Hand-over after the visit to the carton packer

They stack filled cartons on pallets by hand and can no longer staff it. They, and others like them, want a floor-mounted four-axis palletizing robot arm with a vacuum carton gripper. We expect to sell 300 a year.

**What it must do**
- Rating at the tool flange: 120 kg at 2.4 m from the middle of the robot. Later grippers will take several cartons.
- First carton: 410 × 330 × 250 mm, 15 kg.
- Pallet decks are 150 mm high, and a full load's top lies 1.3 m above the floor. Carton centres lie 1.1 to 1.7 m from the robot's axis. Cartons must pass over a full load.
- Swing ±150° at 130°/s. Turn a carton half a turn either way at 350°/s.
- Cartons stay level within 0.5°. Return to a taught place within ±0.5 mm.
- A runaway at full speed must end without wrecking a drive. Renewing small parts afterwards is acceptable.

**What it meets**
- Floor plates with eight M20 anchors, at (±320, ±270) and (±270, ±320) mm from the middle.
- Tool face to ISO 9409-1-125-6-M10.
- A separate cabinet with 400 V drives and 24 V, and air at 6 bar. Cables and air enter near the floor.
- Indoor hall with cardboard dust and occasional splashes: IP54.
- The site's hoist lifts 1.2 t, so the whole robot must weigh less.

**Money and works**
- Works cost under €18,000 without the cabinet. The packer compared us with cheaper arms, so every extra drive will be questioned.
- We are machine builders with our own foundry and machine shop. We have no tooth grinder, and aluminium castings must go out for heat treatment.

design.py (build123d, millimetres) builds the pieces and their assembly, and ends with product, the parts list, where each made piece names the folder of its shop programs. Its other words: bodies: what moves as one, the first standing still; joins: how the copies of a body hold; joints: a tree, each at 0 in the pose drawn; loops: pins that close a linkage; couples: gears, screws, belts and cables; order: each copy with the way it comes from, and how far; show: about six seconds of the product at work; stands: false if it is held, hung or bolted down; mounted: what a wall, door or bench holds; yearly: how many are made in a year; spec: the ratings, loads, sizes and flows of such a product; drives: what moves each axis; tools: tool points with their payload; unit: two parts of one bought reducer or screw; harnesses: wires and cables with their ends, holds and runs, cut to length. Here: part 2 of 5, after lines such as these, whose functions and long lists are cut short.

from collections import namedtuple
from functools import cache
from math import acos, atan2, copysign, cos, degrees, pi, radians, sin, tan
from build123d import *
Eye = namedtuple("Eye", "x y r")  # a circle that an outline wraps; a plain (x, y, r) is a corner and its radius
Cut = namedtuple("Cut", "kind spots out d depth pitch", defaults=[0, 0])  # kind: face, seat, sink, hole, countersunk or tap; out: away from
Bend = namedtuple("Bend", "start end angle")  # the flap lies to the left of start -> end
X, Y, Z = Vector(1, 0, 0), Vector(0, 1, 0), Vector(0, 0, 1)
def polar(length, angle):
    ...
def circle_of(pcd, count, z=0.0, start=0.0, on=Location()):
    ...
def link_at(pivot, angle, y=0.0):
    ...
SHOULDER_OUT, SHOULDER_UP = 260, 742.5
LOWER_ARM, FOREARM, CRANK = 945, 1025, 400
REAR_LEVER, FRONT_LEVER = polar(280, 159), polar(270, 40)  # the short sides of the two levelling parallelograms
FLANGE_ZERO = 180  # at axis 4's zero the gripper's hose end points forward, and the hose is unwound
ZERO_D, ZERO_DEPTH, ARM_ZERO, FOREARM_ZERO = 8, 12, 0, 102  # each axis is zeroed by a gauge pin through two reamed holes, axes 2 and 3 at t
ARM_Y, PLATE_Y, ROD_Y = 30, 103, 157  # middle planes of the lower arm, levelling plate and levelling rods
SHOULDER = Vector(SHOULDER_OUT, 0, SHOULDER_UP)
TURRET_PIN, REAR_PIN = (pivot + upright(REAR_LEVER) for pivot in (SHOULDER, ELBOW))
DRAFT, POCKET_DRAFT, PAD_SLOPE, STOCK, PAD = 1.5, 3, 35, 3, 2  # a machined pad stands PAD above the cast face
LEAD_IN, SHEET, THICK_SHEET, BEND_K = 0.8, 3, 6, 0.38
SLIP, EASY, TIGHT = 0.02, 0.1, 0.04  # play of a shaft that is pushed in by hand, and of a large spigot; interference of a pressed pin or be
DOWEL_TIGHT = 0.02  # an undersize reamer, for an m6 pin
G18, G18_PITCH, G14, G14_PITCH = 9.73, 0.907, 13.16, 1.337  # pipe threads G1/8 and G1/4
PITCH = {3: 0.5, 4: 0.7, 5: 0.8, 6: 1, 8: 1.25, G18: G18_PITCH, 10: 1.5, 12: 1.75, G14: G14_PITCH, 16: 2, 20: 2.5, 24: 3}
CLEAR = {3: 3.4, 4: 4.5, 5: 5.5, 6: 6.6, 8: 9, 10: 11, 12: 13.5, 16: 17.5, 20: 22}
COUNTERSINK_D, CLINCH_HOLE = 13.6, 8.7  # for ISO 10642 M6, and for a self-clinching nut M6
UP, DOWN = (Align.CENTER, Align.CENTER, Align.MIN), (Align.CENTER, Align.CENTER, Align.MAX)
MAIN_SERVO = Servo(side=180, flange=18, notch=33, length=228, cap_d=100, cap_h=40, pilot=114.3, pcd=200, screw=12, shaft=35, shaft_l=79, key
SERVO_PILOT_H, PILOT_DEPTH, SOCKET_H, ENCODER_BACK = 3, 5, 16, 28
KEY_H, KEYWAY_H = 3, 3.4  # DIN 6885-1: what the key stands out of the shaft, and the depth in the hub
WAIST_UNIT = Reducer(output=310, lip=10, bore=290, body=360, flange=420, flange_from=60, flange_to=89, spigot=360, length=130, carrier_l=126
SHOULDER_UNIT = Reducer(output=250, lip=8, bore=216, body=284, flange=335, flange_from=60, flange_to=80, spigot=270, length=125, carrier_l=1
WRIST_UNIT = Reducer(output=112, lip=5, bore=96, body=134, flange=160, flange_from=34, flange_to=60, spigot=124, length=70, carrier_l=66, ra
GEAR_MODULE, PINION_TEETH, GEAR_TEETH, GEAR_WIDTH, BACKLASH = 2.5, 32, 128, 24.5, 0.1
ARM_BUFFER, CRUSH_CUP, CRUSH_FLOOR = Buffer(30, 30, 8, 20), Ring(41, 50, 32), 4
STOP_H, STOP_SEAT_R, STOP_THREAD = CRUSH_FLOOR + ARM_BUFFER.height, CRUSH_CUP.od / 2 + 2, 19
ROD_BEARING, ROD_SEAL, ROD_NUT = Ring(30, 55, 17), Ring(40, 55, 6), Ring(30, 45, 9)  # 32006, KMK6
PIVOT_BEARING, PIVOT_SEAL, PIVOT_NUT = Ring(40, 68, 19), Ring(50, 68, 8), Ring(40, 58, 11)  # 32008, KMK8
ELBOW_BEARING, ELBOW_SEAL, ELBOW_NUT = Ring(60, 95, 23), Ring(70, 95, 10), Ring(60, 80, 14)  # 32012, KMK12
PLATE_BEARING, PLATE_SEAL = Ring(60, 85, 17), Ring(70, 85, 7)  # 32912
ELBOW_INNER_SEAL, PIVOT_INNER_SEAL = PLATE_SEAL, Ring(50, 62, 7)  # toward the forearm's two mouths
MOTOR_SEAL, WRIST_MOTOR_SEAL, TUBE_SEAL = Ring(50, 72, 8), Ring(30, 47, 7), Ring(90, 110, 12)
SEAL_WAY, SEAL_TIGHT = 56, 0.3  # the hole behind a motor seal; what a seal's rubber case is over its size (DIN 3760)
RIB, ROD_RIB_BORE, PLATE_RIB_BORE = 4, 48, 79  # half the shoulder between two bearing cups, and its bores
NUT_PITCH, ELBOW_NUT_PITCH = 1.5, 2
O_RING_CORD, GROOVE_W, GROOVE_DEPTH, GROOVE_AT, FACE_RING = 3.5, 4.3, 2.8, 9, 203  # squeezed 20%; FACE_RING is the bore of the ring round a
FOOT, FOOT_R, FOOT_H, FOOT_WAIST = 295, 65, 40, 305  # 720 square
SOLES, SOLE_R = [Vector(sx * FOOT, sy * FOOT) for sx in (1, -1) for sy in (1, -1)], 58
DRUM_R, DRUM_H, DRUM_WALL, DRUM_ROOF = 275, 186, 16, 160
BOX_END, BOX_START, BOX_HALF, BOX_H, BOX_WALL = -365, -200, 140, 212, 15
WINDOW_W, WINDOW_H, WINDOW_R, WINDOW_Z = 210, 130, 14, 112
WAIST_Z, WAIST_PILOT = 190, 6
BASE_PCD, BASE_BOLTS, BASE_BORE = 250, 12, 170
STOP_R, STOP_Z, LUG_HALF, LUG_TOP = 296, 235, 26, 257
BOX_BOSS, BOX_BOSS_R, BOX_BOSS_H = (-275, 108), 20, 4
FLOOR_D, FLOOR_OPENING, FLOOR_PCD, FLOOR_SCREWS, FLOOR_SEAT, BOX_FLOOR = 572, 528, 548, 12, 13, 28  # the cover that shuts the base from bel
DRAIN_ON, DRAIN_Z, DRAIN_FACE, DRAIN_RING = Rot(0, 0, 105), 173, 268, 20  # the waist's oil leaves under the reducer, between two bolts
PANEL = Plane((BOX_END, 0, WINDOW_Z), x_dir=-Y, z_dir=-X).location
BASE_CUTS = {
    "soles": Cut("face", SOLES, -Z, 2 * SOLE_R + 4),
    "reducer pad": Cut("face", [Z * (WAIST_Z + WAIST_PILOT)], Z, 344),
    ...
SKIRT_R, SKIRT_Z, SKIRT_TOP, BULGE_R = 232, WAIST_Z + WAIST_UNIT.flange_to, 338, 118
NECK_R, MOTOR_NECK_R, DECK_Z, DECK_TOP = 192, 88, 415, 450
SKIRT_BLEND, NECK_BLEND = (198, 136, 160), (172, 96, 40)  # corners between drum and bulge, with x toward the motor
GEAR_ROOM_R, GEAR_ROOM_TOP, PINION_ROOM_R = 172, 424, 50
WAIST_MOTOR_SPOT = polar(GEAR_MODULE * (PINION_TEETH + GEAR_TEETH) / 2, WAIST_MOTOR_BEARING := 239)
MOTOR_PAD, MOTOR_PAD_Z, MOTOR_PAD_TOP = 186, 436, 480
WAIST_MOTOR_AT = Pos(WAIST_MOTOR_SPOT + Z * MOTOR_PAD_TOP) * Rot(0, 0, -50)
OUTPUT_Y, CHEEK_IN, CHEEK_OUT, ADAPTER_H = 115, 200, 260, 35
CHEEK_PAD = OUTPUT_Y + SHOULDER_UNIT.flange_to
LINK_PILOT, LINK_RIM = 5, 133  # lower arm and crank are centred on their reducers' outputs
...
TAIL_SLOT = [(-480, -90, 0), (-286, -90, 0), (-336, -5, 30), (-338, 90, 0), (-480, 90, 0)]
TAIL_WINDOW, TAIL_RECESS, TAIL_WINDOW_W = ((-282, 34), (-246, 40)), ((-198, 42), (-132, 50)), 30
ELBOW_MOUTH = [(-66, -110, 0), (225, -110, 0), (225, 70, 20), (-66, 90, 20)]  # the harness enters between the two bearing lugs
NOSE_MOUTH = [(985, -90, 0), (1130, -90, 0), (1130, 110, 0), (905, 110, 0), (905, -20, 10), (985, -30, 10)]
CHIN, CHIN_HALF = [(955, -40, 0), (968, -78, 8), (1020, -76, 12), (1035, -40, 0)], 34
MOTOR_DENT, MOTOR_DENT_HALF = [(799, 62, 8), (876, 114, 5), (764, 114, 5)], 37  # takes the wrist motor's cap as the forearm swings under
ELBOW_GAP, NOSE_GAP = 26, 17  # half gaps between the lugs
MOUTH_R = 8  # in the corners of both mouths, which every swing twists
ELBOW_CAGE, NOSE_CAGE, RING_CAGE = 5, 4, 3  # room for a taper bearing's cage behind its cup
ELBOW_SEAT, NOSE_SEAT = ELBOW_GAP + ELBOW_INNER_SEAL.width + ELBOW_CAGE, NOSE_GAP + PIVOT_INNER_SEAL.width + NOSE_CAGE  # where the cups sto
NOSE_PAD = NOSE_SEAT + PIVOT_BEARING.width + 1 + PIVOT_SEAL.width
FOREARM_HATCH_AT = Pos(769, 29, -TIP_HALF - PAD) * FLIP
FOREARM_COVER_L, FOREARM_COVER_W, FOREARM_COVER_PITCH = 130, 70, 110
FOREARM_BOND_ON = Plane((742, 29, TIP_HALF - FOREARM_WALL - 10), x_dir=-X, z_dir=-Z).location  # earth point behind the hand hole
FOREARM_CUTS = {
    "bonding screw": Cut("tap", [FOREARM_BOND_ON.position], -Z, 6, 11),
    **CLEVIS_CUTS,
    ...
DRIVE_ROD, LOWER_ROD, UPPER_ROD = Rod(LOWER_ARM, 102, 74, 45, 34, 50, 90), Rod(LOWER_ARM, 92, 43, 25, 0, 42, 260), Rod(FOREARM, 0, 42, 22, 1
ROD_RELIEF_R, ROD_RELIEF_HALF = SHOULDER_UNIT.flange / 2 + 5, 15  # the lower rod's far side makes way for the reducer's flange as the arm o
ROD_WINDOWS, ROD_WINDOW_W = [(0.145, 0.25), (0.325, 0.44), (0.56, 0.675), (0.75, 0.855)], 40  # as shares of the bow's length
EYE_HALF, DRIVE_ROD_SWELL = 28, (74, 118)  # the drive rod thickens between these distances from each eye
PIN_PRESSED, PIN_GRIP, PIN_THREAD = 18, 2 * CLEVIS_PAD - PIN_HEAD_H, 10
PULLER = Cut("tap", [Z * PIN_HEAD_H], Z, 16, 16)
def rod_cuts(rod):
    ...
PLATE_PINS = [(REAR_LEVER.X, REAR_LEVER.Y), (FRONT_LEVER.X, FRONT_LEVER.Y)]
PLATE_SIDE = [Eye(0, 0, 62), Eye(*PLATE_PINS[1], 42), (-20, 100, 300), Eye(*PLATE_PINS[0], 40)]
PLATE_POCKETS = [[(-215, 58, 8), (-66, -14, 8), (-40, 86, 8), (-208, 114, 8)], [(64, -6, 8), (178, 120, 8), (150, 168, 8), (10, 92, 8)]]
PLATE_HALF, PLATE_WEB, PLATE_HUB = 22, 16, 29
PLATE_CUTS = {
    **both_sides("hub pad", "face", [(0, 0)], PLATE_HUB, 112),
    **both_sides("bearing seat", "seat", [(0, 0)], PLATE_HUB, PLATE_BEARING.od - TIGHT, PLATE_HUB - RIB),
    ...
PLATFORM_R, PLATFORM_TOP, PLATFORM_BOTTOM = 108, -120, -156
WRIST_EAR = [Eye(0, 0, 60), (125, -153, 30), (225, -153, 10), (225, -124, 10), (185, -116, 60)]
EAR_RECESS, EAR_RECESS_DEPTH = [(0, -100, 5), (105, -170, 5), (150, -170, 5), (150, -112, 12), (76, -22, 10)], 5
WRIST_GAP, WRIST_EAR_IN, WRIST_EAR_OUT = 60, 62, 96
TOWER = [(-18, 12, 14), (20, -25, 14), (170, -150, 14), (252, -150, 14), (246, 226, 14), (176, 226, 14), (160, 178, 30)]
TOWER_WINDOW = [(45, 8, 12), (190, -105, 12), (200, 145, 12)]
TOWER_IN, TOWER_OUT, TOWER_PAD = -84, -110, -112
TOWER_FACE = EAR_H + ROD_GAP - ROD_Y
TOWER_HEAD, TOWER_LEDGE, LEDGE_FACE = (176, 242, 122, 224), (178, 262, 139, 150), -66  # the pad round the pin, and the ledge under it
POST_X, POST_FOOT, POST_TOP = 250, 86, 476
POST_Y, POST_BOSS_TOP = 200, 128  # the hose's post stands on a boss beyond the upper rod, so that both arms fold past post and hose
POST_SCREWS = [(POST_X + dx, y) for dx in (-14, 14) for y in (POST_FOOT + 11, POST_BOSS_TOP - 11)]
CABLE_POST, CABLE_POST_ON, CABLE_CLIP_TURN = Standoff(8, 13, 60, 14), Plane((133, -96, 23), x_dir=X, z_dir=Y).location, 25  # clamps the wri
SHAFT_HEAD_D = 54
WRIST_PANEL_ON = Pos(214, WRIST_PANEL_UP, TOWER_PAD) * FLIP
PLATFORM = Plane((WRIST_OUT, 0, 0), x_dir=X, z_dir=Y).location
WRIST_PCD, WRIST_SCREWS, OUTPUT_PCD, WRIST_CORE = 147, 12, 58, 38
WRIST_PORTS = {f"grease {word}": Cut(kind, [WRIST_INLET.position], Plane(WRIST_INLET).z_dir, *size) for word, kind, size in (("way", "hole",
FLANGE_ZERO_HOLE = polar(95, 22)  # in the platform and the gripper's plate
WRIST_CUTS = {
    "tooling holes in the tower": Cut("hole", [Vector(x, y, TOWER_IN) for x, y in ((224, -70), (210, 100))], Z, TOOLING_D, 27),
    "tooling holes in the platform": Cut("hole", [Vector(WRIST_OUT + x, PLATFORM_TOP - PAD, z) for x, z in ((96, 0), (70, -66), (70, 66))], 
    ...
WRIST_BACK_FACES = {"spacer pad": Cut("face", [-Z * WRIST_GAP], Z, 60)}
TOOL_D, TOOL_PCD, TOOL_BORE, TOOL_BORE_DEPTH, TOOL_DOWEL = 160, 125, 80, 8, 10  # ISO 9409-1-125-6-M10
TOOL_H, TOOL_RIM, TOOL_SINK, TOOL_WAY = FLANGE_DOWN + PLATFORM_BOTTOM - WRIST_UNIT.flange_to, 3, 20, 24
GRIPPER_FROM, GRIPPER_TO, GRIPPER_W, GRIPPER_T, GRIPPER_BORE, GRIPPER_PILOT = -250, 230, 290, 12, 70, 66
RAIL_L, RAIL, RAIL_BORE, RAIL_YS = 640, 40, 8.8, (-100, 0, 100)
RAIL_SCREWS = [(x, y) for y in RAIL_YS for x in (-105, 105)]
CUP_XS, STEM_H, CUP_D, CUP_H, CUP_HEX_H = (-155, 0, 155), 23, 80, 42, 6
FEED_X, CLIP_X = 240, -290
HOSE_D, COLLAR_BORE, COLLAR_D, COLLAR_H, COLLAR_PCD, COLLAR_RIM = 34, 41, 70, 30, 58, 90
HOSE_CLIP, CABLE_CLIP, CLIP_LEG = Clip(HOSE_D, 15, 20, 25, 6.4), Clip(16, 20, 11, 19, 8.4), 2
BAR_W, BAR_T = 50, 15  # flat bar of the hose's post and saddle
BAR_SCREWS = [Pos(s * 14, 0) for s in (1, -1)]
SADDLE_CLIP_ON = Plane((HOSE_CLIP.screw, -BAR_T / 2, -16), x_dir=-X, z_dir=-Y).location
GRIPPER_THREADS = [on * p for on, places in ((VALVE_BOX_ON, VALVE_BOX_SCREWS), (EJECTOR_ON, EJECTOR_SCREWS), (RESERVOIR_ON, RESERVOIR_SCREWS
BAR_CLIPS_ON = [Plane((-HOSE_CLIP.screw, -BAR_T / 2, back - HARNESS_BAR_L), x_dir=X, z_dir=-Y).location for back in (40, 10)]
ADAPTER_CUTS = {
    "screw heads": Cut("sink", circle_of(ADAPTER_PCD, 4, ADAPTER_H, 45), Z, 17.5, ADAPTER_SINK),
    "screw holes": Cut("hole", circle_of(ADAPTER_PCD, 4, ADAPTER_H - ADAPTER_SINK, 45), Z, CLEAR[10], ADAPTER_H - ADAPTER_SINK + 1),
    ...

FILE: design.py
TOOL_CUTS = {
    "screw heads": Cut("sink", circle_of(OUTPUT_PCD, 6, TOOL_BORE_DEPTH), -Z, 17.5, TOOL_SINK - TOOL_BORE_DEPTH),
    "screw holes": Cut("hole", circle_of(OUTPUT_PCD, 6, TOOL_SINK), -Z, CLEAR[10], TOOL_H - TOOL_SINK + 0.5),
    "gripper screws": Cut("tap", circle_of(TOOL_PCD, 6, 0, 30), -Z, 10, 16),
    "dowel hole": Cut("seat", circle_of(TOOL_PCD, 1), -Z, TOOL_DOWEL - DOWEL_TIGHT, 12),
}
TUBE_CUTS = {"screw holes": Cut("hole", circle_of(TUBE_PCD, 4, -TUBE_FLANGE_H), -Z, CLEAR[6], TUBE_FLANGE_H)}
GEAR_CUTS = {"screw holes": Cut("hole", circle_of(GEAR_PCD, 6, GEAR_WIDTH), Z, 8.4, GEAR_WIDTH + 1)}
GEAR_SEAT = {"bore": Cut("seat", [Vector()], -Z, GEAR_BORE, GEAR_WIDTH + 0.5)}
HUB_CUTS = {"screw holes": Cut("hole", circle_of(GEAR_PCD, 6, GEAR_HUB_H), Z, 8.4, GEAR_HUB_H + 1)}
GLAND_CUTS = {"screw holes": Cut("hole", circle_of(GLAND_PCD, 4, GLAND_FLANGE_H, 45), Z, CLEAR[6], GLAND_FLANGE_H + 1)}
STOP_PIN_CUTS = {"retaining screw": Cut("tap", [Z * STOP_PIN_SOCKET], Z, 10, 20)}
COLLAR_CUTS = {"screw holes": Cut("hole", circle_of(COLLAR_PCD, 2, COLLAR_H), Z, CLEAR[6], COLLAR_H + 1)}
BAR_END = {"strap screws": Cut("tap", [p.position for p in BAR_SCREWS], Z, 6, 13)}
POST_CUTS = {
    **BAR_END,
    "post screws": Cut("hole", [Vector(x - POST_X, BAR_T / 2, z - POST_TOP) for x, z in POST_SCREWS], Y, CLEAR[8], BAR_T + 1),
    "tie holes": Cut("hole", [Vector(0, BAR_T / 2, -down) for down in (55, 95)], Y, CLEAR[5], BAR_T + 1),
}
SADDLE_CUTS = {**BAR_END, "clip screw": Cut("tap", [(SADDLE_CLIP_ON * Pos(HOSE_CLIP.screw, 0)).position], -Y, 6, BAR_T + 2)}
HARNESS_BAR_CUTS = {**BAR_END, "clip screws": Cut("tap", [(on * Pos(HOSE_CLIP.screw, 0)).position for on in BAR_CLIPS_ON], -Y, 6, BAR_T + 2)}
GRIPPER_CUTS = {
    "flange screws": Cut("hole", circle_of(TOOL_PCD, 6, 0, 30), Z, CLEAR[10], GRIPPER_T + 1),
    "rail screws": Cut("hole", [Vector(p) for p in RAIL_SCREWS], Z, 8.4, GRIPPER_T + 1),
    "centring bore": Cut("seat", [Vector()], Z, GRIPPER_BORE, GRIPPER_T + 0.5),
    "dowel hole": Cut("seat", circle_of(TOOL_PCD, 1), Z, TOOL_DOWEL, GRIPPER_T + 1),
    "equipment screws": Cut("tap", [p.position for p in GRIPPER_THREADS], Z, 6, GRIPPER_T + 2),
    "zeroing hole": Cut("seat", [FLANGE_ZERO_HOLE.rotate(Axis.Z, -FLANGE_ZERO)], Z, ZERO_D, GRIPPER_T + 1),
}
RAIL_CUTS = {
    "cup and feed bores": Cut("hole", [Vector(x, 0, -RAIL / 2) for x in (*CUP_XS, FEED_X)], -Z, 8, RAIL / 2),
    "cup and feed ports": Cut("tap", [Vector(x, 0, -RAIL / 2) for x in (*CUP_XS, FEED_X)], -Z, G14, 9.2),
    **{f"{word} plug": Cut("tap", [X * s * RAIL_L / 2], X * s, G18, 12) for word, s in (("front", 1), ("rear", -1))},
}
PINION_FROM, PINION_TO, PINION_SCREW, SLEEVE_FROM, KEYWAY_END = 66, 96, 88, 5, 9  # down from the motor's face; the keyway runs out into a groove at the bore's floor
PINION_SINK_D, PINION_GROOVE_D = 20, 44
# At every pivot the nut clamps cones, spacers and the setting ring or sleeve between the cones into one solid stack, against one ear.
# That ring's or sleeve's ground width gives the bearings their preload; it is chosen at fitting and drawn nominal
# Its ends are stepped down to the cones' abutment, clear of the cages. A setting ring's middle lies 0.5 mm off the shoulder's bore, and a sleeve's in the seals, so the pin finds them
Spacer = namedtuple("Spacer", "bore od width end_d end_l", defaults=[0, 0])
ELBOW_SHOULDER, PLATE_CONES = ELBOW_SEAT + ELBOW_BEARING.width, RIB + PLATE_BEARING.width
SPACERS = {
    "Pin spacer": Spacer(30.1, 40, ROD_GAP - RIB - ROD_BEARING.width),
    "Pin setting ring": Spacer(30.1, ROD_RIB_BORE - 1, 2 * RIB, 36, RING_CAGE),
    "Wrist spacer": Spacer(40.1, 50, WRIST_GAP - NOSE_SEAT - PIVOT_BEARING.width),
    "Wrist sleeve": Spacer(40.1, 50, 2 * NOSE_SEAT, 46, NOSE_CAGE),
    "Elbow spacer": Spacer(60.1, 70, PLATE_Y - PLATE_CONES - ELBOW_SHOULDER),
    "Ear spacer": Spacer(60.1, 70, ARM_Y + FORK_GAP - PAD - PLATE_Y - PLATE_CONES),
    "Elbow sleeve": Spacer(60.1, 70, 2 * ELBOW_SEAT, 67, ELBOW_CAGE),
    "Plate setting ring": Spacer(60.1, PLATE_RIB_BORE - 1, 2 * RIB, 66, RING_CAGE),
}
# From its shoulder: the step that is pressed into the near ear, the step's eased land that passes that ear freely, and the seat that ends at the nut
Shaft = namedtuple("Shaft", "d step_d step_l land grip thread pitch")
CLEVIS_PIN = Shaft(ROD_BEARING.bore, PIN_HEAD_D, CLEVIS_PAD - ROD_GAP, CLEVIS_GAP - ROD_GAP, CLEVIS_PAD + ROD_GAP, PIN_THREAD, NUT_PITCH)
WRIST_SHAFT = Shaft(PIVOT_BEARING.bore, SHAFT_HEAD_D, WRIST_EAR_OUT - WRIST_GAP, WRIST_EAR_IN - WRIST_GAP, WRIST_GAP - TOWER_PAD, 12, NUT_PITCH)
CAP_ROOF = CAP_GAP + CAP_H - CAP_WALL
ELBOW_SHAFT = Shaft(ELBOW_BEARING.bore, ELBOW_SEAL.bore, FORK_PAD - ARM_Y - ELBOW_SHOULDER + CAP_ROOF, FORK_GAP - ARM_Y - ELBOW_SHOULDER, FORK_PAD + ARM_Y + ELBOW_SHOULDER, CAP_ROOF, ELBOW_NUT_PITCH)
CAP_THREADS = {"near cap screw": Cut("tap", [Z * ELBOW_SHAFT.step_l], Z, 8, 15), "far cap screw": Cut("tap", [-Z * (ELBOW_SHAFT.grip + ELBOW_SHAFT.thread)], -Z, 8, 15)}


# ---- Forms that the pieces share
def outline(nodes, inset=0.0):
    """The face inside corners and eyes that are listed anticlockwise; inset moves its rim inward."""
    wheels = [(Vector(n[0], n[1]), n.r if isinstance(n, Eye) else 0) for n in nodes]
    normals = [polar(1, degrees(atan2((b - a).Y, (b - a).X) - acos((ra - rb) / (b - a).length))) for (a, ra), (b, rb) in zip(wheels, wheels[1:] + wheels[:1])]
    turns = []
    for k, node in enumerate(nodes):
        before, after, centre, r = normals[k - 1], normals[k], wheels[k][0], node[2] - inset
        if not isinstance(node, Eye):
            way = copysign(1, before.cross(after).Z)
            r = way * max(node[2] - way * inset, min(node[2], 3)) if node[2] else 0
            centre -= (before + after) * ((r + inset) / (1 + before.dot(after)))
        turns.append((centre + before * r, Z.cross(before), centre + after * r))
    arcs = [Edge.make_tangent_arc(*turn) for turn, node in zip(turns, nodes) if node[2]]
    lines = [Edge.make_line(a[2], b[0]) for a, b in zip(turns, turns[1:] + turns[:1])]
    face = Face(Wire(arcs + lines))
    return face if face.normal_at().Z > 0 else -face


def mirrored(half):
    return [(x, -y, r) for x, y, r in half] + half[::-1]


def oblong(x0, x1, y0, y1, r=0):
    return outline([(x0, y0, r), (x1, y0, r), (x1, y1, r), (x0, y1, r)])


def disc(r, at=(0, 0)):
    return Pos(at) * Face(Wire.make_circle(r))


def slab(face, z0, z1, edge=0, draft=DRAFT):
    """The face at z0, drawn to z1 with draft, and rounded there."""
    with BuildPart() as body:
        extrude(Pos(0, 0, z0) * (face if z1 > z0 else -face), abs(z1 - z0), taper=draft)
        if edge:
            fillet(body.faces().sort_by(Axis.Z)[-1 if z1 > z0 else 0].edges(), edge)
    return body.part


def wall(face, y0, y1, edge=0):
    """A face in x and z, stood up between y0 and y1, with its free edges rounded."""
    with BuildPart() as body:
        extrude(Plane.XZ.offset(-y0) * face, y1 - y0, dir=Y)
        if edge:
            foot = body.part.bounding_box().min.Z
            fillet([e for f in body.faces().filter_by(Axis.Y) for e in f.edges() if e.center().Z > foot + 1], edge)
    return body.part


def rims(body):
    """The edges where a link's drafted flanks meet its two sides."""
    flanks = [e for f in body.faces() if abs(f.normal_at().Z) < 0.1 for e in f.edges()]
    return [e for e in flanks if flanks.count(e) == 1]


def sculpt(side, plan, edge):
    """A link's body: its side view, drafted from the parting, cut to its view from above, with rounded edges."""
    with BuildPart() as body:
        extrude(side, max(-plan.bounding_box().min.Y, plan.bounding_box().max.Y) + 1, both=True, taper=DRAFT)
        extrude(Plane.XZ * plan, 400, both=True, mode=Mode.INTERSECT)
        fillet(rims(body.part), edge)
    return body.part


def pad(r, z0, z1, at=(0, 0)):
    """A round pad that rises from a cast face at z0 to z1. Its flared root ends above PAD, so facing it there leaves a blunt rim."""
    way = copysign(PAD, z1 - z0)
    return Pos(at) * lathe([(0, z0 - 2 * way), (2 * r + 5.2, z0 - 2 * way), (2 * r + 5, z0 - way / 2), (2 * r, z0 + 1.3 * way), (2 * r - 0.2, z1), (0, z1)])


def bracket_pad():
    return slab(oblong(-12, 12, -31, 31, 8), -8, STOCK)


def window(face, half):
    """An opening that both halves of the mould form."""
    return [slab(face, side * half, 0, draft=POCKET_DRAFT) for side in (1, -1)]


def lathe(profile):
    """A body of revolution about z from (diameter, z) corners."""
    return Solid.revolve(Face(Wire.make_polygon([(d / 2, 0, z) for d, z in profile])), 360, Axis.Z)


def tap_drill(d, pitch=0):
    return round(d - (pitch or PITCH[d]) + 0.001, 1)


def cutter(cut):
    """What one machining operation takes away, at each of its spots."""
    d, depth, over = cut.d, cut.depth, 0 if cut.kind == "hole" else 2 * STOCK
    if cut.kind == "tap":  # drilled three pitches past the thread
        core, floor = tap_drill(d, cut.pitch), depth + 3 * (cut.pitch or PITCH[d])
        profile = [(0, 0), (d, 0), (d, -depth), (core, -depth), (core, -floor), (0, -floor)]
    elif cut.kind == "seat":
        profile = [(0, 0), (d + 2 * LEAD_IN, 0), (d, -LEAD_IN), (d, -depth), (0, -depth)]
        if d <= 25:  # reamed, in a hole that is drilled deeper
            profile[-1:] = [(round(d) - 0.3, -depth), (round(d) - 0.3, -depth - 0.5), (0, -depth - 0.5)]
    elif cut.kind == "countersunk":
        profile = [(0, 0), (COUNTERSINK_D, 0), (d, (d - COUNTERSINK_D) / 2), (d, -depth), (0, -depth)]
    else:
        profile = [(0, over), (d, over), (d, -depth), (0, -depth)]
    tool = lathe(profile)
    return [Plane(spot, z_dir=cut.out).location * tool for spot in cut.spots]


def drill_point(cut):
    """The cone at the end of a drilled hole, where another hole meets it."""
    return [Plane(spot - cut.out * cut.depth, z_dir=-cut.out).location * lathe([(0, 0), (cut.d, 0), (0, 0.3 * cut.d)]) for spot in cut.spots]


def machine(*tables):
    """Cuts the listed faces, seats and holes out of the part that is being built."""
    cuts = [cut for table in tables for cut in table.values()]
    for kind in ("face", "sink", "seat", "hole", "countersunk", "tap"):
        if tools := [tool for cut in cuts if cut.kind == kind for tool in cutter(cut)]:
            add(tools, mode=Mode.SUBTRACT)


# ---- Castings
def base_window(beyond=0):
    return PANEL * slab(oblong(-WINDOW_W / 2, WINDOW_W / 2, -WINDOW_H / 2, WINDOW_H / 2, WINDOW_R), -30 - beyond, 15 + beyond, draft=0)


@cache
def base_casting():
    feet = [node for k in range(4) for node in (Eye(*tuple(Vector(FOOT, FOOT).rotate(Axis.Z, 90 * k))[:2], FOOT_R), (*tuple(polar(FOOT_WAIST, 90 * k + 90))[:2], 400))]
    with BuildPart() as base:
        add(slab(outline(feet), PAD, FOOT_H, 6))
        add(slab(disc(DRUM_R), PAD, DRUM_H, 35))
        fillet(base.edges(Select.NEW), 12)
        add(slab(oblong(BOX_END - 5.5, BOX_START, -BOX_HALF - 4, BOX_HALF + 4, 18), PAD, BOX_H, 8, 1.1))
        add(slab(oblong(-STOP_R - 30, -STOP_R + 30, -LUG_HALF - 3, LUG_HALF + 3, 8), BOX_H - 1, LUG_TOP, 3))
        add([pad(SOLE_R, PAD, -STOCK, sole) for sole in SOLES])
        add(slab(disc(BOX_BOSS_R, BOX_BOSS), BOX_H - 1, BOX_H + BOX_BOSS_H, 2))
        add(pad(170, DRUM_H, WAIST_Z + WAIST_PILOT + STOCK))
        add(DRAIN_ON * slab(oblong(DRUM_R - 45, DRAIN_FACE, -14, 14, 4), DRUM_ROOF - 5, DRUM_H, 3, 0))
        add(slab(disc(DRUM_R - DRUM_WALL), -STOCK, DRUM_ROOF, 22), mode=Mode.SUBTRACT)
        add(slab(oblong(BOX_END + BOX_WALL, BOX_START - BOX_WALL + 4, BOX_WALL - BOX_HALF - 3, BOX_HALF - BOX_WALL + 3, 16), BOX_FLOOR, BOX_H - BOX_WALL, 8), mode=Mode.SUBTRACT)
        add(slab(disc(FLOOR_D / 2 - 1), -STOCK, FLOOR_SEAT - STOCK), mode=Mode.SUBTRACT)
        add(slab(disc(BASE_BORE / 2), DRUM_ROOF - 1, BOX_H), mode=Mode.SUBTRACT)
        add(base_window(), mode=Mode.SUBTRACT)
    return base.part


def make_base():
    with BuildPart() as base:
        add(base_casting())
        split(bisect_by=Plane.YZ.offset(BOX_END))
        with Locations(*[(-STOP_R, side * (LUG_HALF + 10), BOX_H + PAD) for side in (1, -1)]):
            Box(80, 20, 50, align=UP, mode=Mode.SUBTRACT)  # seats of the buffers
        machine(BASE_CUTS)
        add(drill_point(BASE_CUTS["drain way"]), mode=Mode.SUBTRACT)
    return base.part


def bulged(r, bulge, blend):
    """A disc round the waist, blended into one round its motor."""
    right, left = mirrored([blend])
    return Rot(0, 0, WAIST_MOTOR_BEARING) * outline([Eye(0, 0, r), right, Eye(WAIST_MOTOR_SPOT.length, 0, bulge), left])

@cache
def turret_casting():
    shoulder, pin = (SHOULDER_OUT, SHOULDER_UP), (TURRET_PIN.X, TURRET_PIN.Z)
    deck = [(DECK_REAR, 4 - CHEEK_OUT, 10), (DECK_FRONT - 2, 4 - CHEEK_OUT, 14), (DECK_FRONT - 2, CHEEK_OUT - 4, 14), (DECK_REAR, CHEEK_OUT - 4, 10), (DECK_REAR, 200, 12), Eye(0, 0, NECK_R + 2), (DECK_REAR, -200, 12)]
    with BuildPart() as turret:
        add(slab(outline(deck), DECK_Z, DECK_TOP, 6))
        add(slab(oblong(*CHEEK_FOOT), DECK_TOP - 1, DECK_TOP + CHEEK_FOOT_H))
        fillet(turret.edges(Select.NEW), CHEEK_FOOT_R)
        with BuildPart() as drum:
            add(slab(bulged(SKIRT_R, BULGE_R, SKIRT_BLEND), SKIRT_Z + PAD, SKIRT_TOP, 8))
            add(slab(bulged(NECK_R, MOTOR_NECK_R, NECK_BLEND), DECK_Z, SKIRT_TOP - 1))
            fillet(drum.edges(Select.NEW), 10)
        add(slab(bulged(NECK_R, MOTOR_NECK_R, NECK_BLEND), DECK_Z, MOTOR_PAD_Z))
        add(pad(WAIST_UNIT.flange / 2 + 2, SKIRT_Z + PAD, SKIRT_Z - STOCK))
        add(WAIST_MOTOR_AT * slab(oblong(-MOTOR_PAD / 2, MOTOR_PAD / 2, -MOTOR_PAD / 2, MOTOR_PAD / 2, 28), MOTOR_PAD_Z - MOTOR_PAD_TOP, STOCK))
        add(wall(outline([(170, NOSE_Z, 0), (NOSE_END - 30, NOSE_Z, 20), (NOSE_END, NOSE_Z + 25, 20), (NOSE_END, DECK_Z, 0), (170, DECK_Z, 0)]), -NOSE_HALF, NOSE_HALF))
        for side in (1, -1):
            add(wall(outline(CHEEKS[side]), side * CHEEK_IN, side * CHEEK_OUT, 9))
            add(wall(oblong(320, EYE_BOLT_X + 27, 800, EYE_BOLT_Z + PAD, 5), side * (CHEEK_IN + 1), side * (CHEEK_IN + 51), 3))
            add(link_at(SHOULDER, 0) * slab(disc(SHOULDER_UNIT.flange / 2 + 3), -side * CHEEK_IN, side * (STOCK - CHEEK_PAD), draft=PAD_SLOPE))
        add(wall(outline(SYNC_LUG), -CHEEK_IN - 2, -CHEEK_IN - 22, 4))
        add(wall(outline(BRACKET), CHEEK_IN + 4, CHEEK_IN + 32))
        add(wall(disc(42, pin), ROD_Y + ROD_GAP + PAD, ROD_Y + ROD_GAP + EAR_H))
        add(wall(disc(22, pin), ROD_Y + ROD_GAP - STOCK, CHEEK_IN))
        with BuildPart() as front_wall:
            add(slab(oblong(FRONT_WALL_IN, DECK_FRONT - 3, -CHEEK_IN - 20, CHEEK_IN + 20, 8), DECK_TOP - 8, FRONT_WALL_TOP + HAUNCH_R + 10))
            extrude(Plane.YZ * oblong(-2 * CHEEK_IN, CHEEK_IN + 1, FRONT_WALL_TOP + PAD, SHOULDER_UP, HAUNCH_R), DECK_FRONT, mode=Mode.SUBTRACT)
            fillet([e for e in front_wall.edges(Select.NEW) if e.bounding_box().size.X < 2], 4)
        add(ARM_STOP_AT * slab(oblong(-84, 30, -ARM_STOP_PITCH, ARM_STOP_PITCH, 12), -24, 0, 3))
        add([wall(outline(SHELF_RIB), p.Y - SHELF_RIB_W / 2, p.Y + SHELF_RIB_W / 2) for p in TURRET_CUTS["arm buffer studs"].spots])
        for stop, feet in ((CRANK_STOP_AT, ((100, DECK_TOP - 8), (168, DECK_TOP - 8))), (DIP_STOP_AT, ((FRONT_WALL_IN + 6, 556), (DECK_FRONT - 12, 500)))):
            front, rear = ((stop * Pos(side * (STOP_SEAT_R + 1), 0)).position for side in (1, -1))
            add(wall(outline([*((*foot, 0) for foot in feet), (front.X, front.Z, 3), (rear.X, rear.Z, 3)]), -CHEEK_IN - 20, front.Y + STOP_SEAT_R - 1))
        add(REAR_STOP_AT * slab(disc(STOP_SEAT_R), -12, 0))
        for side in (1, -1):
            add(wall(outline(CHEEK_POCKET), side * CHEEK_IN, side * (CHEEK_OUT - CHEEK_WALL)), mode=Mode.SUBTRACT)
            add(wall(disc(CABLE_HOLE_D / 2, CABLE_HOLE), side * CHEEK_IN, side * CHEEK_OUT), mode=Mode.SUBTRACT)
        add(wall(disc(SHOULDER_UNIT.spigot / 2 - 4, shoulder), -CHEEK_OUT, CHEEK_OUT), mode=Mode.SUBTRACT)
        add(slab(disc(GEAR_ROOM_R + 2), SKIRT_Z - STOCK, GEAR_ROOM_TOP, 15), mode=Mode.SUBTRACT)
        add(slab(disc(PINION_ROOM_R, WAIST_MOTOR_SPOT), MOTOR_PAD_TOP + STOCK, SKIRT_TOP - 21, 4, 0), mode=Mode.SUBTRACT)
        add(slab(disc(GEAR_BEARING.od / 2 + 11), GEAR_ROOM_TOP + 1, GEAR_BEARING_Z - STOCK))
        add(slab(disc(GLAND_FLANGE / 2 + 1), DECK_TOP - 1, DECK_PAD + STOCK))
        add(slab(disc(TUBE_SEAL.bore / 2), GEAR_BEARING_Z - STOCK, DECK_PAD + STOCK, draft=0), mode=Mode.SUBTRACT)
        add([at * bracket_pad() for at in DECK_TIES_AT])
    return turret.part


def make_turret():
    with BuildPart() as turret:
        add(turret_casting())
        machine(TURRET_CUTS, TURRET_BACK_FACES)
        add(drill_point(TURRET_CUTS["stop pin pilot"]), mode=Mode.SUBTRACT)
    return turret.part


@cache
def lower_arm_body():
    with BuildPart() as arm:
        add(sculpt(outline(ARM_SIDE), outline(mirrored(ARM_PLAN)), ARM_EDGE))
        for side in (1, -1):
            add([slab(outline(lug), 0, side * half) for lug, half in ((ARM_LUG, ARM_LUG_HALF), (ARM_RIB, ARM_RIB_HALF))])
            add(pad(CAP_D / 2 + 1, side * (FORK_PAD - 5), side * (FORK_PAD + STOCK), (LOWER_ARM, 0)))
        add(ARM_HEEL_ON * slab(outline(ARM_HEEL), 0, ARM_HEEL_TOP, 3))
        add(ARM_TOE_ON * slab(outline(ARM_TOE), 0, ARM_FLANGE + PAD))
        add(pad(LINK_RIM, -ARM_HALF, ARM_FLANGE - LINK_PILOT - STOCK))
        add(ARM_HATCH_AT * pad(COVER_D / 2 + 1, -PAD, STOCK))
        add(slab(outline(EAR_RELIEF, -1.5), -FORK_PAD - 2 * STOCK, 8 - FORK_GAP), mode=Mode.SUBTRACT)
    return arm.part


def lower_arm_core(prints=0):
    """The room inside, the open foot, the fork's gap and the hand hole; prints lets them reach on into the mould."""
    with BuildPart() as core:
        add(sculpt(outline(ARM_SIDE, ARM_WALL), outline(mirrored(ARM_PLAN), ARM_WALL), 8))
        split(bisect_by=Plane.YZ.offset(FORK_ROOT - 16), keep=Keep.BOTTOM)
        for side in (1, -1):
            add(slab(oblong(-200, FOOT_END, -200, 200), side * FOOT_GAP, side * FORK_PAD, draft=0), mode=Mode.SUBTRACT)  # the foot's two flanges
            add(slab(oblong(ARM_STRIKE[0], FOOT_END, -200, ARM_STRIKE[1], 6), 0, side * FOOT_GAP, draft=0), mode=Mode.SUBTRACT)
            add(slab(oblong(-230 - prints, -15, -165 - prints, 175 + prints, 6), 0, side * FOOT_GAP))
            add(slab(outline(ROOT_FRONT), 0, side * (FORK_GAP - 6)))
            add(slab(oblong(FORK_ROOT + 1, LOWER_ARM + 80 + prints, -130 - prints, 85 + prints, 10), 0, side * FORK_GAP, 6))
        add(slab(outline(ROOT_REAR), -ARM_RIB_HALF - 2, 6 - FORK_GAP))
        add(ARM_TOE_ON * slab(oblong(-55, TOE_FACE + 4, -244, TOE_PAD_FROM, 4), -FOOT_GAP, -TOE_IN), mode=Mode.SUBTRACT)
        add(wall(oblong(FORK_ROOT, FORK_ROOT + 40, -FORK_GAP, FORK_GAP, 8), -130, 85) & lower_arm_body())
        add(Rot(0, 90, 0) * slab(oblong(-45, 45, -68, 24, 30), FORK_ROOT - 30, FORK_ROOT + 10, draft=0))
        add(ARM_HATCH_AT * slab(disc(HATCH_D / 2), -20, STOCK + prints))
        add(slab(disc(41, (LOWER_ARM, 0)), -FORK_GAP, PAD + STOCK - FORK_GAP), mode=Mode.SUBTRACT)  # the pad that the elbow's stack is clamped to
        add([slab(disc(bore / 2 - STOCK, (LOWER_ARM, 0)), side * (FORK_GAP - 6), side * (FORK_PAD + STOCK + prints)) for side, bore in ((1, ELBOW_SEAL.bore), (-1, ELBOW_BEARING.bore))])
    return core.part


def make_lower_arm():
    with BuildPart() as arm:
        add(lower_arm_body())
        add(lower_arm_core(), mode=Mode.SUBTRACT)
        with Locations(FOLD_STOP_ON):
            Box(170, 170, 10, align=UP, mode=Mode.SUBTRACT)  # seat of the lug's buffer
        machine(ARM_CUTS, ARM_BACK_FACES)
    return arm.part


def clevis_pads():
    return [pad(36, side * (CLEVIS_PAD - PAD), side * (CLEVIS_PAD + STOCK), (-CRANK, 0)) for side in (1, -1)]


def clevis_core(slot):
    """The gap of a clevis, with a pad left on the far ear for the spacer."""
    with BuildPart() as core:
        add([slab(outline(slot), 0, side * CLEVIS_GAP) for side in (1, -1)])
        add(slab(disc(19.5, (-CRANK, 0)), -CLEVIS_GAP, STOCK - ROD_GAP), mode=Mode.SUBTRACT)
    return core.part


@cache
def crank_body():
    """Drafted from the reducer's side, where the mould parts."""
    top = OUTPUT_Y - STOCK
    with BuildPart() as crank:
        add(slab(outline(CRANK_SIDE, -2), top + 1, -CLEVIS_PAD))
        extrude(Plane.XZ * outline(CRANK_PLAN), 200, both=True, mode=Mode.INTERSECT)
        fillet(rims(crank.part), 8)
        add(clevis_pads())
        add([slab(disc(LINK_RIM), CRANK_PARTING, z) for z in (OUTPUT_Y + LINK_PILOT + STOCK, CRANK_PARTING - 6)])
        add(CRANK_TOE_ON * slab(outline(CRANK_TOE), CRANK_PARTING, STRETCH_Z - CRUSH_CUP.od / 2))
        add([HORN_ON * slab(outline(shape), CRANK_PARTING, z) for shape, z in ((HORN_WEB, OUTPUT_Y + LINK_PILOT), (HORN_HEAD, HORN_Z + STOP_SEAT_R))])
        add(CRANK_STRIKER_ON * slab(outline(CRANK_STRIKER), -CLEVIS_GAP, FOLD_STOP_ON.position.Z - ARM_Y - STOP_SEAT_R))
        add(slab(disc(10, (CRANK_ZERO_HOLE.X, CRANK_ZERO_HOLE.Y)), CRANK_HUB, CRANK_PARTING))
        add(slab(outline(CRANK_POCKET), -CLEVIS_PAD, 40, 6, POCKET_DRAFT), mode=Mode.SUBTRACT)
    return crank.part


def make_crank():
    with BuildPart() as crank:
        add(crank_body())
        add(clevis_core(CRANK_SLOT), mode=Mode.SUBTRACT)
        machine(CRANK_CUTS, CRANK_STUD)
    return crank.part


def slot_face(a, b, width):
    return outline([Eye(*a, width / 2), Eye(*b, width / 2)])


@cache
def forearm_body():
    reach = (FOREARM_COVER_L - FOREARM_COVER_W) / 2
    with BuildPart() as arm:
        add(sculpt(outline(FOREARM_SIDE), outline(mirrored(FOREARM_PLAN)), FOREARM_EDGE))
        add(sculpt(outline(TAIL_SIDE), outline(mirrored(TAIL_PLAN)), 6))
        add(clevis_pads())
        for side in (1, -1):
            add(pad(55, side * (FOREARM_HALF - PAD), side * (FOREARM_HALF + PAD + STOCK)))
            add(pad(41, side * TIP_HALF, side * (NOSE_PAD + STOCK), (FOREARM, 0)))
            add(slab(outline(CHIN), 0, side * CHIN_HALF))
            add(slab(slot_face(*TAIL_RECESS, TAIL_WINDOW_W), side * (FOREARM_HALF + 1), side * 32, 5, POCKET_DRAFT), mode=Mode.SUBTRACT)
        add(window(slot_face(*TAIL_WINDOW, TAIL_WINDOW_W + 4), FOREARM_HALF), mode=Mode.SUBTRACT)
        add(FOREARM_HATCH_AT * slab(slot_face((-reach, 0), (reach, 0), FOREARM_COVER_W + 2), -4, STOCK))
    return arm.part


def forearm_core(prints=0):
    with BuildPart() as core:
        add(sculpt(outline(FOREARM_ROOM), outline(mirrored(FOREARM_PLAN), FOREARM_WALL), 6))
        for side in (1, -1):
            add(slab(disc(62), side * ELBOW_GAP, side * FOREARM_HALF, draft=0), mode=Mode.SUBTRACT)
            add(slab(disc(48, (FOREARM, 0)), side * NOSE_GAP, side * TIP_HALF, draft=0), mode=Mode.SUBTRACT)
            add(slab(outline(MOTOR_DENT, -FOREARM_WALL), 0, side * TIP_HALF, draft=0), mode=Mode.SUBTRACT)
        for side in (1, -1):
            add(slab(outline(ELBOW_MOUTH), 0, side * ELBOW_GAP, MOUTH_R))
            add(slab(outline(NOSE_MOUTH), 0, side * NOSE_GAP, MOUTH_R))
            add(slab(disc(ELBOW_INNER_SEAL.od / 2 - STOCK), side * (ELBOW_GAP - 1), side * (FOREARM_HALF + PAD + STOCK + prints)))
            add(slab(disc(PIVOT_INNER_SEAL.od / 2 - STOCK, (FOREARM, 0)), side * (NOSE_GAP - 1), side * (NOSE_PAD + STOCK + prints)))
        add(FOREARM_BOND_ON * slab(disc(10), -12, 0, 2, POCKET_DRAFT), mode=Mode.SUBTRACT)
        add(FOREARM_HATCH_AT * slab(slot_face((-20, 0), (20, 0), 52), -16, STOCK + prints))
    return core.part


def motor_dent():
    with BuildPart() as core:
        add([slab(outline(MOTOR_DENT), 0, side * MOTOR_DENT_HALF, 3) for side in (1, -1)])
    return core.part


def make_forearm():
    with BuildPart() as arm:
        add(forearm_body())
        add(forearm_core(), mode=Mode.SUBTRACT)
        add([clevis_core(TAIL_SLOT), motor_dent()], mode=Mode.SUBTRACT)
        machine(FOREARM_CUTS)
    return arm.part


def rod_spine(rod):
    return Edge.make_three_point_arc((0, 0), (rod.length / 2, rod.bow), (rod.length, 0)) if rod.bow else Edge.make_line((0, 0), (rod.length, 0))


@cache
def rod_casting(rod):
    ends, spine = [(0, 0), (rod.length, 0)], rod_spine(rod)

    def strip(start, end, width):
        with BuildSketch() as sketch:
            SlotArc(spine.trim(start, end), width)
        face = sketch.face()
        return face if face.normal_at().Z > 0 else -face

    with BuildSketch() as side_view:
        add(strip(0, 1, rod.depth))
        with Locations(Pos(ends[0]), Pos(ends[1]) * Rot(0, 0, 180)):
            Circle(rod.eye)
        fillet(side_view.vertices(), rod.blend)
    (neck, shank), wide = DRIVE_ROD_SWELL if rod is DRIVE_ROD else (rod.eye + 14, rod.eye + 44), EYE_HALF - PAD
    plan = [(-70, wide, 0), (neck, wide, 30), (shank, rod.half, 30), (rod.length - shank, rod.half, 30), (rod.length - neck, wide, 30), (rod.length + 70, wide, 0)]
    widest = max(wide, rod.half + 1)
    with BuildPart() as link:
        add(sculpt(side_view.face(), outline(mirrored(plan)), 4))
        for side in (1, -1):
            add([pad(rod.eye - 7.5, side * wide, side * (EYE_HALF + STOCK), end) for end in ends])
            if rod.web:
                add(slab(strip(0.115, 0.885, rod.depth - 16), side * widest, side * rod.web, 3, 6), mode=Mode.SUBTRACT)
            add([slab(disc(ROD_BEARING.od / 2 - 2.5, end), side * (EYE_HALF + STOCK), side * (RIB + STOCK), 3, POCKET_DRAFT) for end in ends], mode=Mode.SUBTRACT)
        for start, end in ROD_WINDOWS if rod is DRIVE_ROD else []:
            add(window(strip(start, end, ROD_WINDOW_W + 2), widest), mode=Mode.SUBTRACT)
        if rod is LOWER_ROD:
            add(slab(disc(ROD_RELIEF_R, -REAR_LEVER), -widest, -ROD_RELIEF_HALF, 4), mode=Mode.SUBTRACT)
    return link.part


def make_rod(rod):
    with BuildPart() as link:
        add(rod_casting(rod))
        machine(rod_cuts(rod))
    return link.part


def make_drive_rod():
    return make_rod(DRIVE_ROD)


def make_lower_levelling_rod():
    return make_rod(LOWER_ROD)


def make_upper_levelling_rod():
    return make_rod(UPPER_ROD)


@cache
def levelling_plate_casting():
    with BuildPart() as plate:
        for side in (1, -1):
            add(slab(outline(PLATE_SIDE), 0, side * PLATE_HALF, 4))
            add([slab(outline(pocket), side * PLATE_HALF, side * PLATE_WEB, 4, 6) for pocket in PLATE_POCKETS], mode=Mode.SUBTRACT)
            add(slab(disc(54), 0, side * (PLATE_HUB + STOCK)))
            add([slab(disc(34, pin), 0, side * (EAR_H / 2 + STOCK)) for pin in PLATE_PINS])
        add(window(disc(PLATE_RIB_BORE / 2 - 1), PLATE_HUB + STOCK), mode=Mode.SUBTRACT)
    return plate.part


def make_levelling_plate():
    with BuildPart() as plate:
        add(levelling_plate_casting())
        machine(PLATE_CUTS)
    return plate.part


@cache
def wrist_casting():
    with BuildPart() as wrist:
        for side in (1, -1):
            add(slab(outline(WRIST_EAR), side * WRIST_EAR_IN, side * WRIST_EAR_OUT, 8))
        add(slab(disc(28), -WRIST_EAR_IN - 1, STOCK - WRIST_GAP))
        add(slab(outline(EAR_RECESS), WRIST_EAR_OUT, WRIST_EAR_OUT - EAR_RECESS_DEPTH, 3, 10), mode=Mode.SUBTRACT)
        add(PLATFORM * slab(disc(77), PLATFORM_TOP - PAD, 0, draft=0), mode=Mode.SUBTRACT)  # room for the motor's flange
        with BuildPart():
            add(slab(outline(TOWER), TOWER_IN, TOWER_OUT, 6))
            add(slab(outline(TOWER_WINDOW), TOWER_OUT, TOWER_IN), mode=Mode.SUBTRACT)
        add(slab(disc(36), -WRIST_EAR_IN, TOWER_PAD - STOCK))
        add(WRIST_PANEL_ON * bracket_pad())
        add(slab(disc(32, FRONT_LEVER), TOWER_IN, TOWER_FACE - EAR_H - STOCK))
        add(slab(oblong(*TOWER_HEAD, 10), TOWER_IN - 12, TOWER_FACE + STOCK))
        add(slab(oblong(*TOWER_LEDGE, 3), TOWER_IN, LEDGE_FACE))
        add(slab(oblong(POST_X - 28, POST_X + 28, POST_FOOT - 1, POST_BOSS_TOP + 1, 8), TOWER_IN, -POST_Y - STOCK, draft=1.1))
        add(CABLE_POST_ON * slab(disc(12), -30, STOCK))
        add(slab(outline([(38, -78, 5), (128, -150, 5), (150, -130, 5), (48, -66, 5)]), -WRIST_EAR_IN - 1, WRIST_EAR_IN + 1, draft=0))  # web between the ears
        add(PLATFORM * slab(disc(PLATFORM_R), PLATFORM_BOTTOM + PAD, PLATFORM_TOP - PAD, 4))
        add(PLATFORM * slab(oblong(-56, 56, -56, 56, 13), PLATFORM_TOP - 4, PLATFORM_TOP + STOCK))
        add(PLATFORM * slab(disc(WRIST_UNIT.flange / 2 + 2), PLATFORM_BOTTOM + 4, PLATFORM_BOTTOM - STOCK))
        add(PLATFORM * slab(disc(WRIST_CORE / 2), PLATFORM_BOTTOM - STOCK, PLATFORM_TOP + STOCK, draft=0), mode=Mode.SUBTRACT)
    return wrist.part


def make_wrist_body():
    with BuildPart() as wrist:
        add(wrist_casting())
        machine(WRIST_CUTS, WRIST_BACK_FACES, WRIST_PORTS)
    return wrist.part


# ---- Turned pieces
def half_section(profile, edge=LEAD_IN):
    """The face through (diameter, z) corners, with its outside corners chamfered; a third figure rounds that corner instead."""
    corners = [Vector(p[0] / 2, p[1]) for p in profile]
    around = list(zip(corners[-1:] + corners, corners, corners[1:] + corners[:1]))
    way = sum(b.cross(c).Z for _, b, c in around)
    outside = [b for (a, b, c), p in zip(around, profile) if len(p) == 2 and b.X and (b - a).cross(c - b).Z * way > 0 and abs((b - a).dot(c - b)) < 0.01]
    with BuildSketch() as section:
        Polygon(*(corners if way > 0 else corners[::-1]), align=None)
        if outside:
            chamfer([v for v in section.vertices() if Vector(v) in outside], edge)
        for corner, p in zip(corners, profile):
            if len(p) == 3:
                fillet(section.vertices().sort_by_distance(corner)[0], p[2])
    return Plane.XZ * section.face()


def relief(grip, pitch):
    """Where the groove behind a thread starts and ends; the nut bears at grip."""
    return grip - 1 - 2.5 * pitch, grip - 1


def threaded_end(d, grip, length, pitch=NUT_PITCH, way=-1):
    """Corners of a seat that ends in a relief groove and a locknut's thread."""
    root, (start, end) = d - 1.6 * pitch, relief(grip, pitch)
    return [(d - SLIP, way * start), (root, way * start), (root, way * end), (d, way * end), (d, way * (grip + length))]


def pin_section(d, head_d, head_h, pressed, grip, length):
    """A headed pin that is pressed into its ear, and clamps its bearings with a locknut."""
    return half_section([(0, head_h), (head_d, head_h), (head_d, 0), (d + TIGHT, 0), (d + TIGHT, -pressed), (d - SLIP, -pressed - 1), *threaded_end(d, grip, length), (0, -grip - length)])


def make_rod_pin():
    with BuildPart() as pin:
        revolve(pin_section(ROD_BEARING.bore, PIN_HEAD_D, PIN_HEAD_H, PIN_PRESSED, PIN_GRIP, PIN_THREAD), Axis.Z)
        add(cutter(PULLER), mode=Mode.SUBTRACT)
    return pin.part


def stepped_shaft(s, cuts):
    """The shaft of a fork. Its shoulder clamps the stack to the far ear; its step finds its own place in the near ear, so the fork isn't drawn together."""
    step = [(s.step_d + TIGHT, s.step_l), (s.step_d + TIGHT, s.land + 1), (s.step_d - EASY, s.land), (s.step_d - EASY, 0)]
    with BuildPart() as shaft:
        revolve(half_section([(0, s.step_l), *step, (s.d - SLIP, 0), *threaded_end(s.d, s.grip, s.thread, s.pitch), (0, -s.grip - s.thread)]), Axis.Z)
        machine(cuts)
    return shaft.part


def make_clevis_pin():
    return stepped_shaft(CLEVIS_PIN, {"puller": PULLER._replace(spots=[Z * CLEVIS_PIN.step_l])})


def make_wrist_shaft():
    return stepped_shaft(WRIST_SHAFT, {})

def make_elbow_shaft():
    return stepped_shaft(ELBOW_SHAFT, CAP_THREADS)


def make_elbow_cap():
    room, roof, top = CAP_D - 2 * CAP_WALL, CAP_H - CAP_WALL, CAP_H + CAP_BOSS_H
    with BuildPart() as cap:
        revolve(half_section([(room, 0), (CAP_D, 0), (CAP_D, CAP_H, 6), (CAP_BOSS_D, CAP_H, 2), (CAP_BOSS_D, top, 3), (CAP_SINK_D, top), (CAP_SINK_D, CAP_H), (CLEAR[8], CAP_H), (CLEAR[8], roof), (room, roof, 1.5)], 0.5), Axis.Z)
    return cap.part


def make_shoulder_adapter():
    d, way, pilot = SHOULDER_UNIT.spigot - EASY, SEAL_WAY, ADAPTER_H - PILOT_DEPTH
    floor = pilot - MOTOR_SEAL.width - 1
    with BuildPart() as adapter:
        revolve(half_section([(way, 0), (d, 0), (d, ADAPTER_H), (MAIN_SERVO.pilot, ADAPTER_H), (MAIN_SERVO.pilot, pilot), (MOTOR_SEAL.od, pilot), (MOTOR_SEAL.od, floor), (way, floor)]), Axis.Z)
        add(ring_groove(SHOULDER_UNIT.spigot, GROOVE_AT), mode=Mode.SUBTRACT)
        machine(ADAPTER_CUTS)
    return adapter.part


def make_seal_carrier():
    d, way, floor = MAIN_SERVO.pilot - EASY, SEAL_WAY, SEAL_CARRIER_FLOOR
    with BuildPart() as carrier:
        revolve(half_section([(way, 0), (d, 0), (d, SEAL_CARRIER_H), (MOTOR_SEAL.od, SEAL_CARRIER_H), (MOTOR_SEAL.od, floor), (way, floor)]), Axis.Z)
        add(ring_groove(MAIN_SERVO.pilot, GROOVE_AT), mode=Mode.SUBTRACT)
    return carrier.part


def make_cable_tube():
    top, pilot = TUBE_TOP - WAIST_Z, WAIST_HOLLOW - EASY
    with BuildPart() as sleeve:
        revolve(half_section([(TUBE_BORE, -TUBE_FLANGE_H, 6), (TUBE_FLANGE, -TUBE_FLANGE_H), (TUBE_FLANGE, 0), (pilot, 0), (pilot, 2 * GROOVE_AT), (TUBE_SEAL.bore, 2 * GROOVE_AT), (TUBE_SEAL.bore, top), (TUBE_BORE, top, 3)]), Axis.Z)
        add(ring_groove(WAIST_HOLLOW, GROOVE_AT), mode=Mode.SUBTRACT)
        machine(TUBE_CUTS)
    return sleeve.part


def make_cable_gland():
    seat, floor = GLAND_INSERT.od, GLAND_LIP - GLAND_DEPTH
    with BuildPart() as gland:
        revolve(half_section([(seat - 10, -GLAND_DEPTH), (GLAND_D, -GLAND_DEPTH), (GLAND_D, 0), (GLAND_FLANGE, 0), (GLAND_FLANGE, GLAND_FLANGE_H), (seat, GLAND_FLANGE_H, 6), (seat, floor), (seat - 10, floor)]), Axis.Z)
        machine(GLAND_CUTS)
    return gland.part


def make_gear_hub():
    spigot, journal, shoulder = GEAR_BORE - SLIP, GEAR_BEARING.bore + SLIP, GEAR_BEARING_Z - WAIST_Z - SLEEVE_TOP
    top = shoulder + GEAR_BEARING.width
    outside = [(SLEEVE_D, 0), (SLEEVE_D, GEAR_HUB_H), (spigot, GEAR_HUB_H), (spigot, shoulder), (journal, shoulder), (journal, top)]
    with BuildPart() as hub:
        revolve(half_section([(GEAR_BORE, 0), *outside, (HUB_BORE, top), (HUB_BORE, GEAR_SPIGOT + 1), (GEAR_BORE, GEAR_SPIGOT + 1)], 0.5), Axis.Z)
        machine(HUB_CUTS)
    return hub.part


def make_stop_pin():
    """Plain where it leaves its socket. It bears the drive's peak torque at 420 MPa; an overrun at full speed and load (3.7 kJ) bends it by 27 degrees, and it is then renewed."""
    shank = STOP_PIN_D - 2 * SLIP
    with BuildPart() as pin:
        revolve(half_section([(0, -STOP_PIN_L), (STOP_PIN_D - 8, -STOP_PIN_L, 2), (shank, -STOP_PIN_SHANK), (shank, STOP_PIN_SOCKET), (0, STOP_PIN_SOCKET)]), Axis.Z)
        machine(STOP_PIN_CUTS)
    return pin.part


def make_crush_cup():
    bore, od, height = CRUSH_CUP
    hole = CLEAR[ARM_BUFFER.stud]
    with BuildPart() as cup:
        revolve(half_section([(hole, 0), (od, 0), (od, height), (bore, height), (bore, CRUSH_FLOOR, 1.5), (hole, CRUSH_FLOOR)], 0.5), Axis.Z)
    return cup.part


def make_tool_flange():
    top = TOOL_H + TOOL_RIM
    with BuildPart() as flange:
        revolve(half_section([(TOOL_WAY, TOOL_BORE_DEPTH), (TOOL_BORE, TOOL_BORE_DEPTH), (TOOL_BORE, 0), (TOOL_D, 0), (TOOL_D, top - 6), (TOOL_D - 16, top - 6), (TOOL_D - 16, top), (WRIST_UNIT.output, top), (WRIST_UNIT.output, TOOL_H), (TOOL_WAY, TOOL_H)]), Axis.Z)
        machine(TOOL_CUTS)
    return flange.part


def make_centring_ring():
    big, small = TOOL_BORE - 2 * SLIP, GRIPPER_BORE - 2 * SLIP
    with BuildPart() as ring:
        revolve(half_section([(60, -10), (small, -10), (small, 0), (big, 0), (big, TOOL_BORE_DEPTH - 0.2), (60, TOOL_BORE_DEPTH - 0.2)]), Axis.Z)
    return ring.part


def make_spacer(s):
    foot = [(s.end_d, 0), (s.end_d, s.end_l, 0.8), (s.od, s.end_l)] if s.end_l else [(s.od, 0)]
    head = [(d, s.width - z, *r) for d, z, *r in foot[::-1]]
    with BuildPart() as spacer:
        revolve(half_section([(s.bore, 0), *foot, *head, (s.bore, s.width)], 0.5), Axis.Z)
    return spacer.part


def make_pin_spacer():
    return make_spacer(SPACERS["Pin spacer"])


def make_pin_setting_ring():
    return make_spacer(SPACERS["Pin setting ring"])


def make_wrist_spacer():
    return make_spacer(SPACERS["Wrist spacer"])


def make_wrist_sleeve():
    return make_spacer(SPACERS["Wrist sleeve"])


def make_elbow_spacer():
    return make_spacer(SPACERS["Elbow spacer"])


def make_ear_spacer():
    return make_spacer(SPACERS["Ear spacer"])


def make_elbow_sleeve():
    return make_spacer(SPACERS["Elbow sleeve"])


def make_plate_setting_ring():
    return make_spacer(SPACERS["Plate setting ring"])


def make_hose_collar():
    with BuildPart() as collar:
        revolve(half_section([(COLLAR_BORE, 0, 2), (COLLAR_D, 0, 2), (COLLAR_D, COLLAR_H, 2), (COLLAR_BORE, COLLAR_H, 2)]), Axis.Z)
        machine(COLLAR_CUTS)
    return collar.part


# ---- Waist gears. They run at 14.4 m/s, so their teeth are finish-hobbed in steel that is quenched and tempered already: no quench moves the flanks (ISO 1328 grade 7).
# The flanks bear 430 MPa at rated and 680 at peak torque, of the 770 that the steel endures. The sealed room is filled with gear oil ISO VG 150 to the top of the teeth
def involute_wheel(teeth):
    """The outline of a 20 degree spur gear, with a tooth on +x."""
    pitch = GEAR_MODULE * teeth / 2
    base, root, tip = pitch * cos(radians(20)), pitch - 1.25 * GEAR_MODULE, pitch + GEAR_MODULE

    def half(r):
        roll, at_pitch = acos(min(base / r, 1)), radians(20)
        return degrees((pi * GEAR_MODULE / 2 - BACKLASH) / (2 * pitch) + tan(at_pitch) - at_pitch - tan(roll) + roll)

    edges = []
    for k in range(teeth):
        rising, falling = ([polar(r, 360 * k / teeth + side * half(r)) for r in (root, pitch, tip)] for side in (-1, 1))
        edges += [Edge.make_three_point_arc(*rising), Edge.make_line(rising[2], falling[2]), Edge.make_three_point_arc(*falling[::-1]), Edge.make_line(falling[0], polar(root, 360 * (k + 1) / teeth - half(root)))]
    return Face(Wire(edges))


def shaft_socket(s):
    """The bore and keyway that take a servo's shaft."""
    keyway = Solid.make_box(s.shaft / 2 + KEYWAY_H, s.key, s.shaft_l - KEYWAY_END, Plane((0, -s.key / 2, KEYWAY_END - s.shaft_l)))
    return [lathe([(0, 0), (s.shaft, 0), (s.shaft, -s.shaft_l), (0, -s.shaft_l)]), keyway]


def make_waist_pinion():
    tip, shank, s = GEAR_MODULE * (PINION_TEETH + 2), MOTOR_SEAL.bore, MAIN_SERVO
    inside = [(s.shaft, -SLEEVE_FROM), (s.shaft, -s.shaft_l), (0, -s.shaft_l), (0, -PINION_SCREW), (PINION_SINK_D, -PINION_SCREW), (PINION_SINK_D, -PINION_TO)]
    with BuildPart() as pinion:
        revolve(half_section([(tip, -PINION_TO), (tip, -PINION_FROM), (shank, -PINION_FROM, 4), (shank, -SLEEVE_FROM), *inside], 0.5), Axis.Z)
        extrude(involute_wheel(PINION_TEETH), PINION_TO, dir=-Z, mode=Mode.INTERSECT)
        add(shaft_socket(s), mode=Mode.SUBTRACT)
        add(tube(CLEAR[8], PINION_GROOVE_D, -s.shaft_l, KEYWAY_END - s.shaft_l), mode=Mode.SUBTRACT)
        Hole(CLEAR[8] / 2)
    return pinion.part


def gear_web(rim, bore):
    with BuildSketch() as web:
        add(rim)
        Circle(bore / 2, mode=Mode.SUBTRACT)
        with PolarLocations(GEAR_WINDOW_PCD / 2, 6, 30):
            Circle(GEAR_WINDOW_D / 2, mode=Mode.SUBTRACT)
    return web.face()


def make_centre_gear():
    with BuildPart() as gear:
        extrude(gear_web(involute_wheel(GEAR_TEETH), GEAR_BORE), GEAR_WIDTH, dir=Z)
        machine(GEAR_CUTS, GEAR_SEAT)
    return gear.part


# ---- Sheet metal: each piece is a blank, its tapped holes (spots, thread) and its bends
Blank = namedtuple("Blank", "face threads bends thickness", defaults=[SHEET])
BEND_OUT = 2 * SHEET  # outside radius
ALLOWANCE = pi / 2 * SHEET * (1 + BEND_K)
DEDUCTION = 2 * BEND_OUT - ALLOWANCE


def bend_across(outside, y0, y1, angle=90):
    """A bend square to x, whose flap's outer face comes to lie at x = outside."""
    x = outside - DEDUCTION / 2
    return Bend((x, y1), (x, y0), angle)


def folded(blank):
    with BuildPart() as flat:
        extrude(blank.face, blank.thickness, dir=Z)
        for spots, thread in blank.threads:
            with Locations(*spots):
                Hole(thread / 2)
    part = flat.part
    for bend in reversed(blank.bends):
        start, along, up = Vector(bend.start), Vector(bend.end) - Vector(bend.start), copysign(1, bend.angle)
        across = Z.cross(along).normalized()
        root = start - across * ALLOWANCE / 2
        joint = Face(Wire.make_polygon([root, root + along, root + along + Z * SHEET, root + Z * SHEET]))
        flap, rest = (part - Solid.extrude(joint, across * ALLOWANCE)).solids().sort_by_distance(start + along / 2 + across * ALLOWANCE)
        hinge = Axis(root + Z * SHEET * (0.5 + 1.5 * up), along * up)
        part = rest + [Solid.revolve(joint, 90, hinge), flap.translate(-across * ALLOWANCE).rotate(hinge, 90)]
    return part
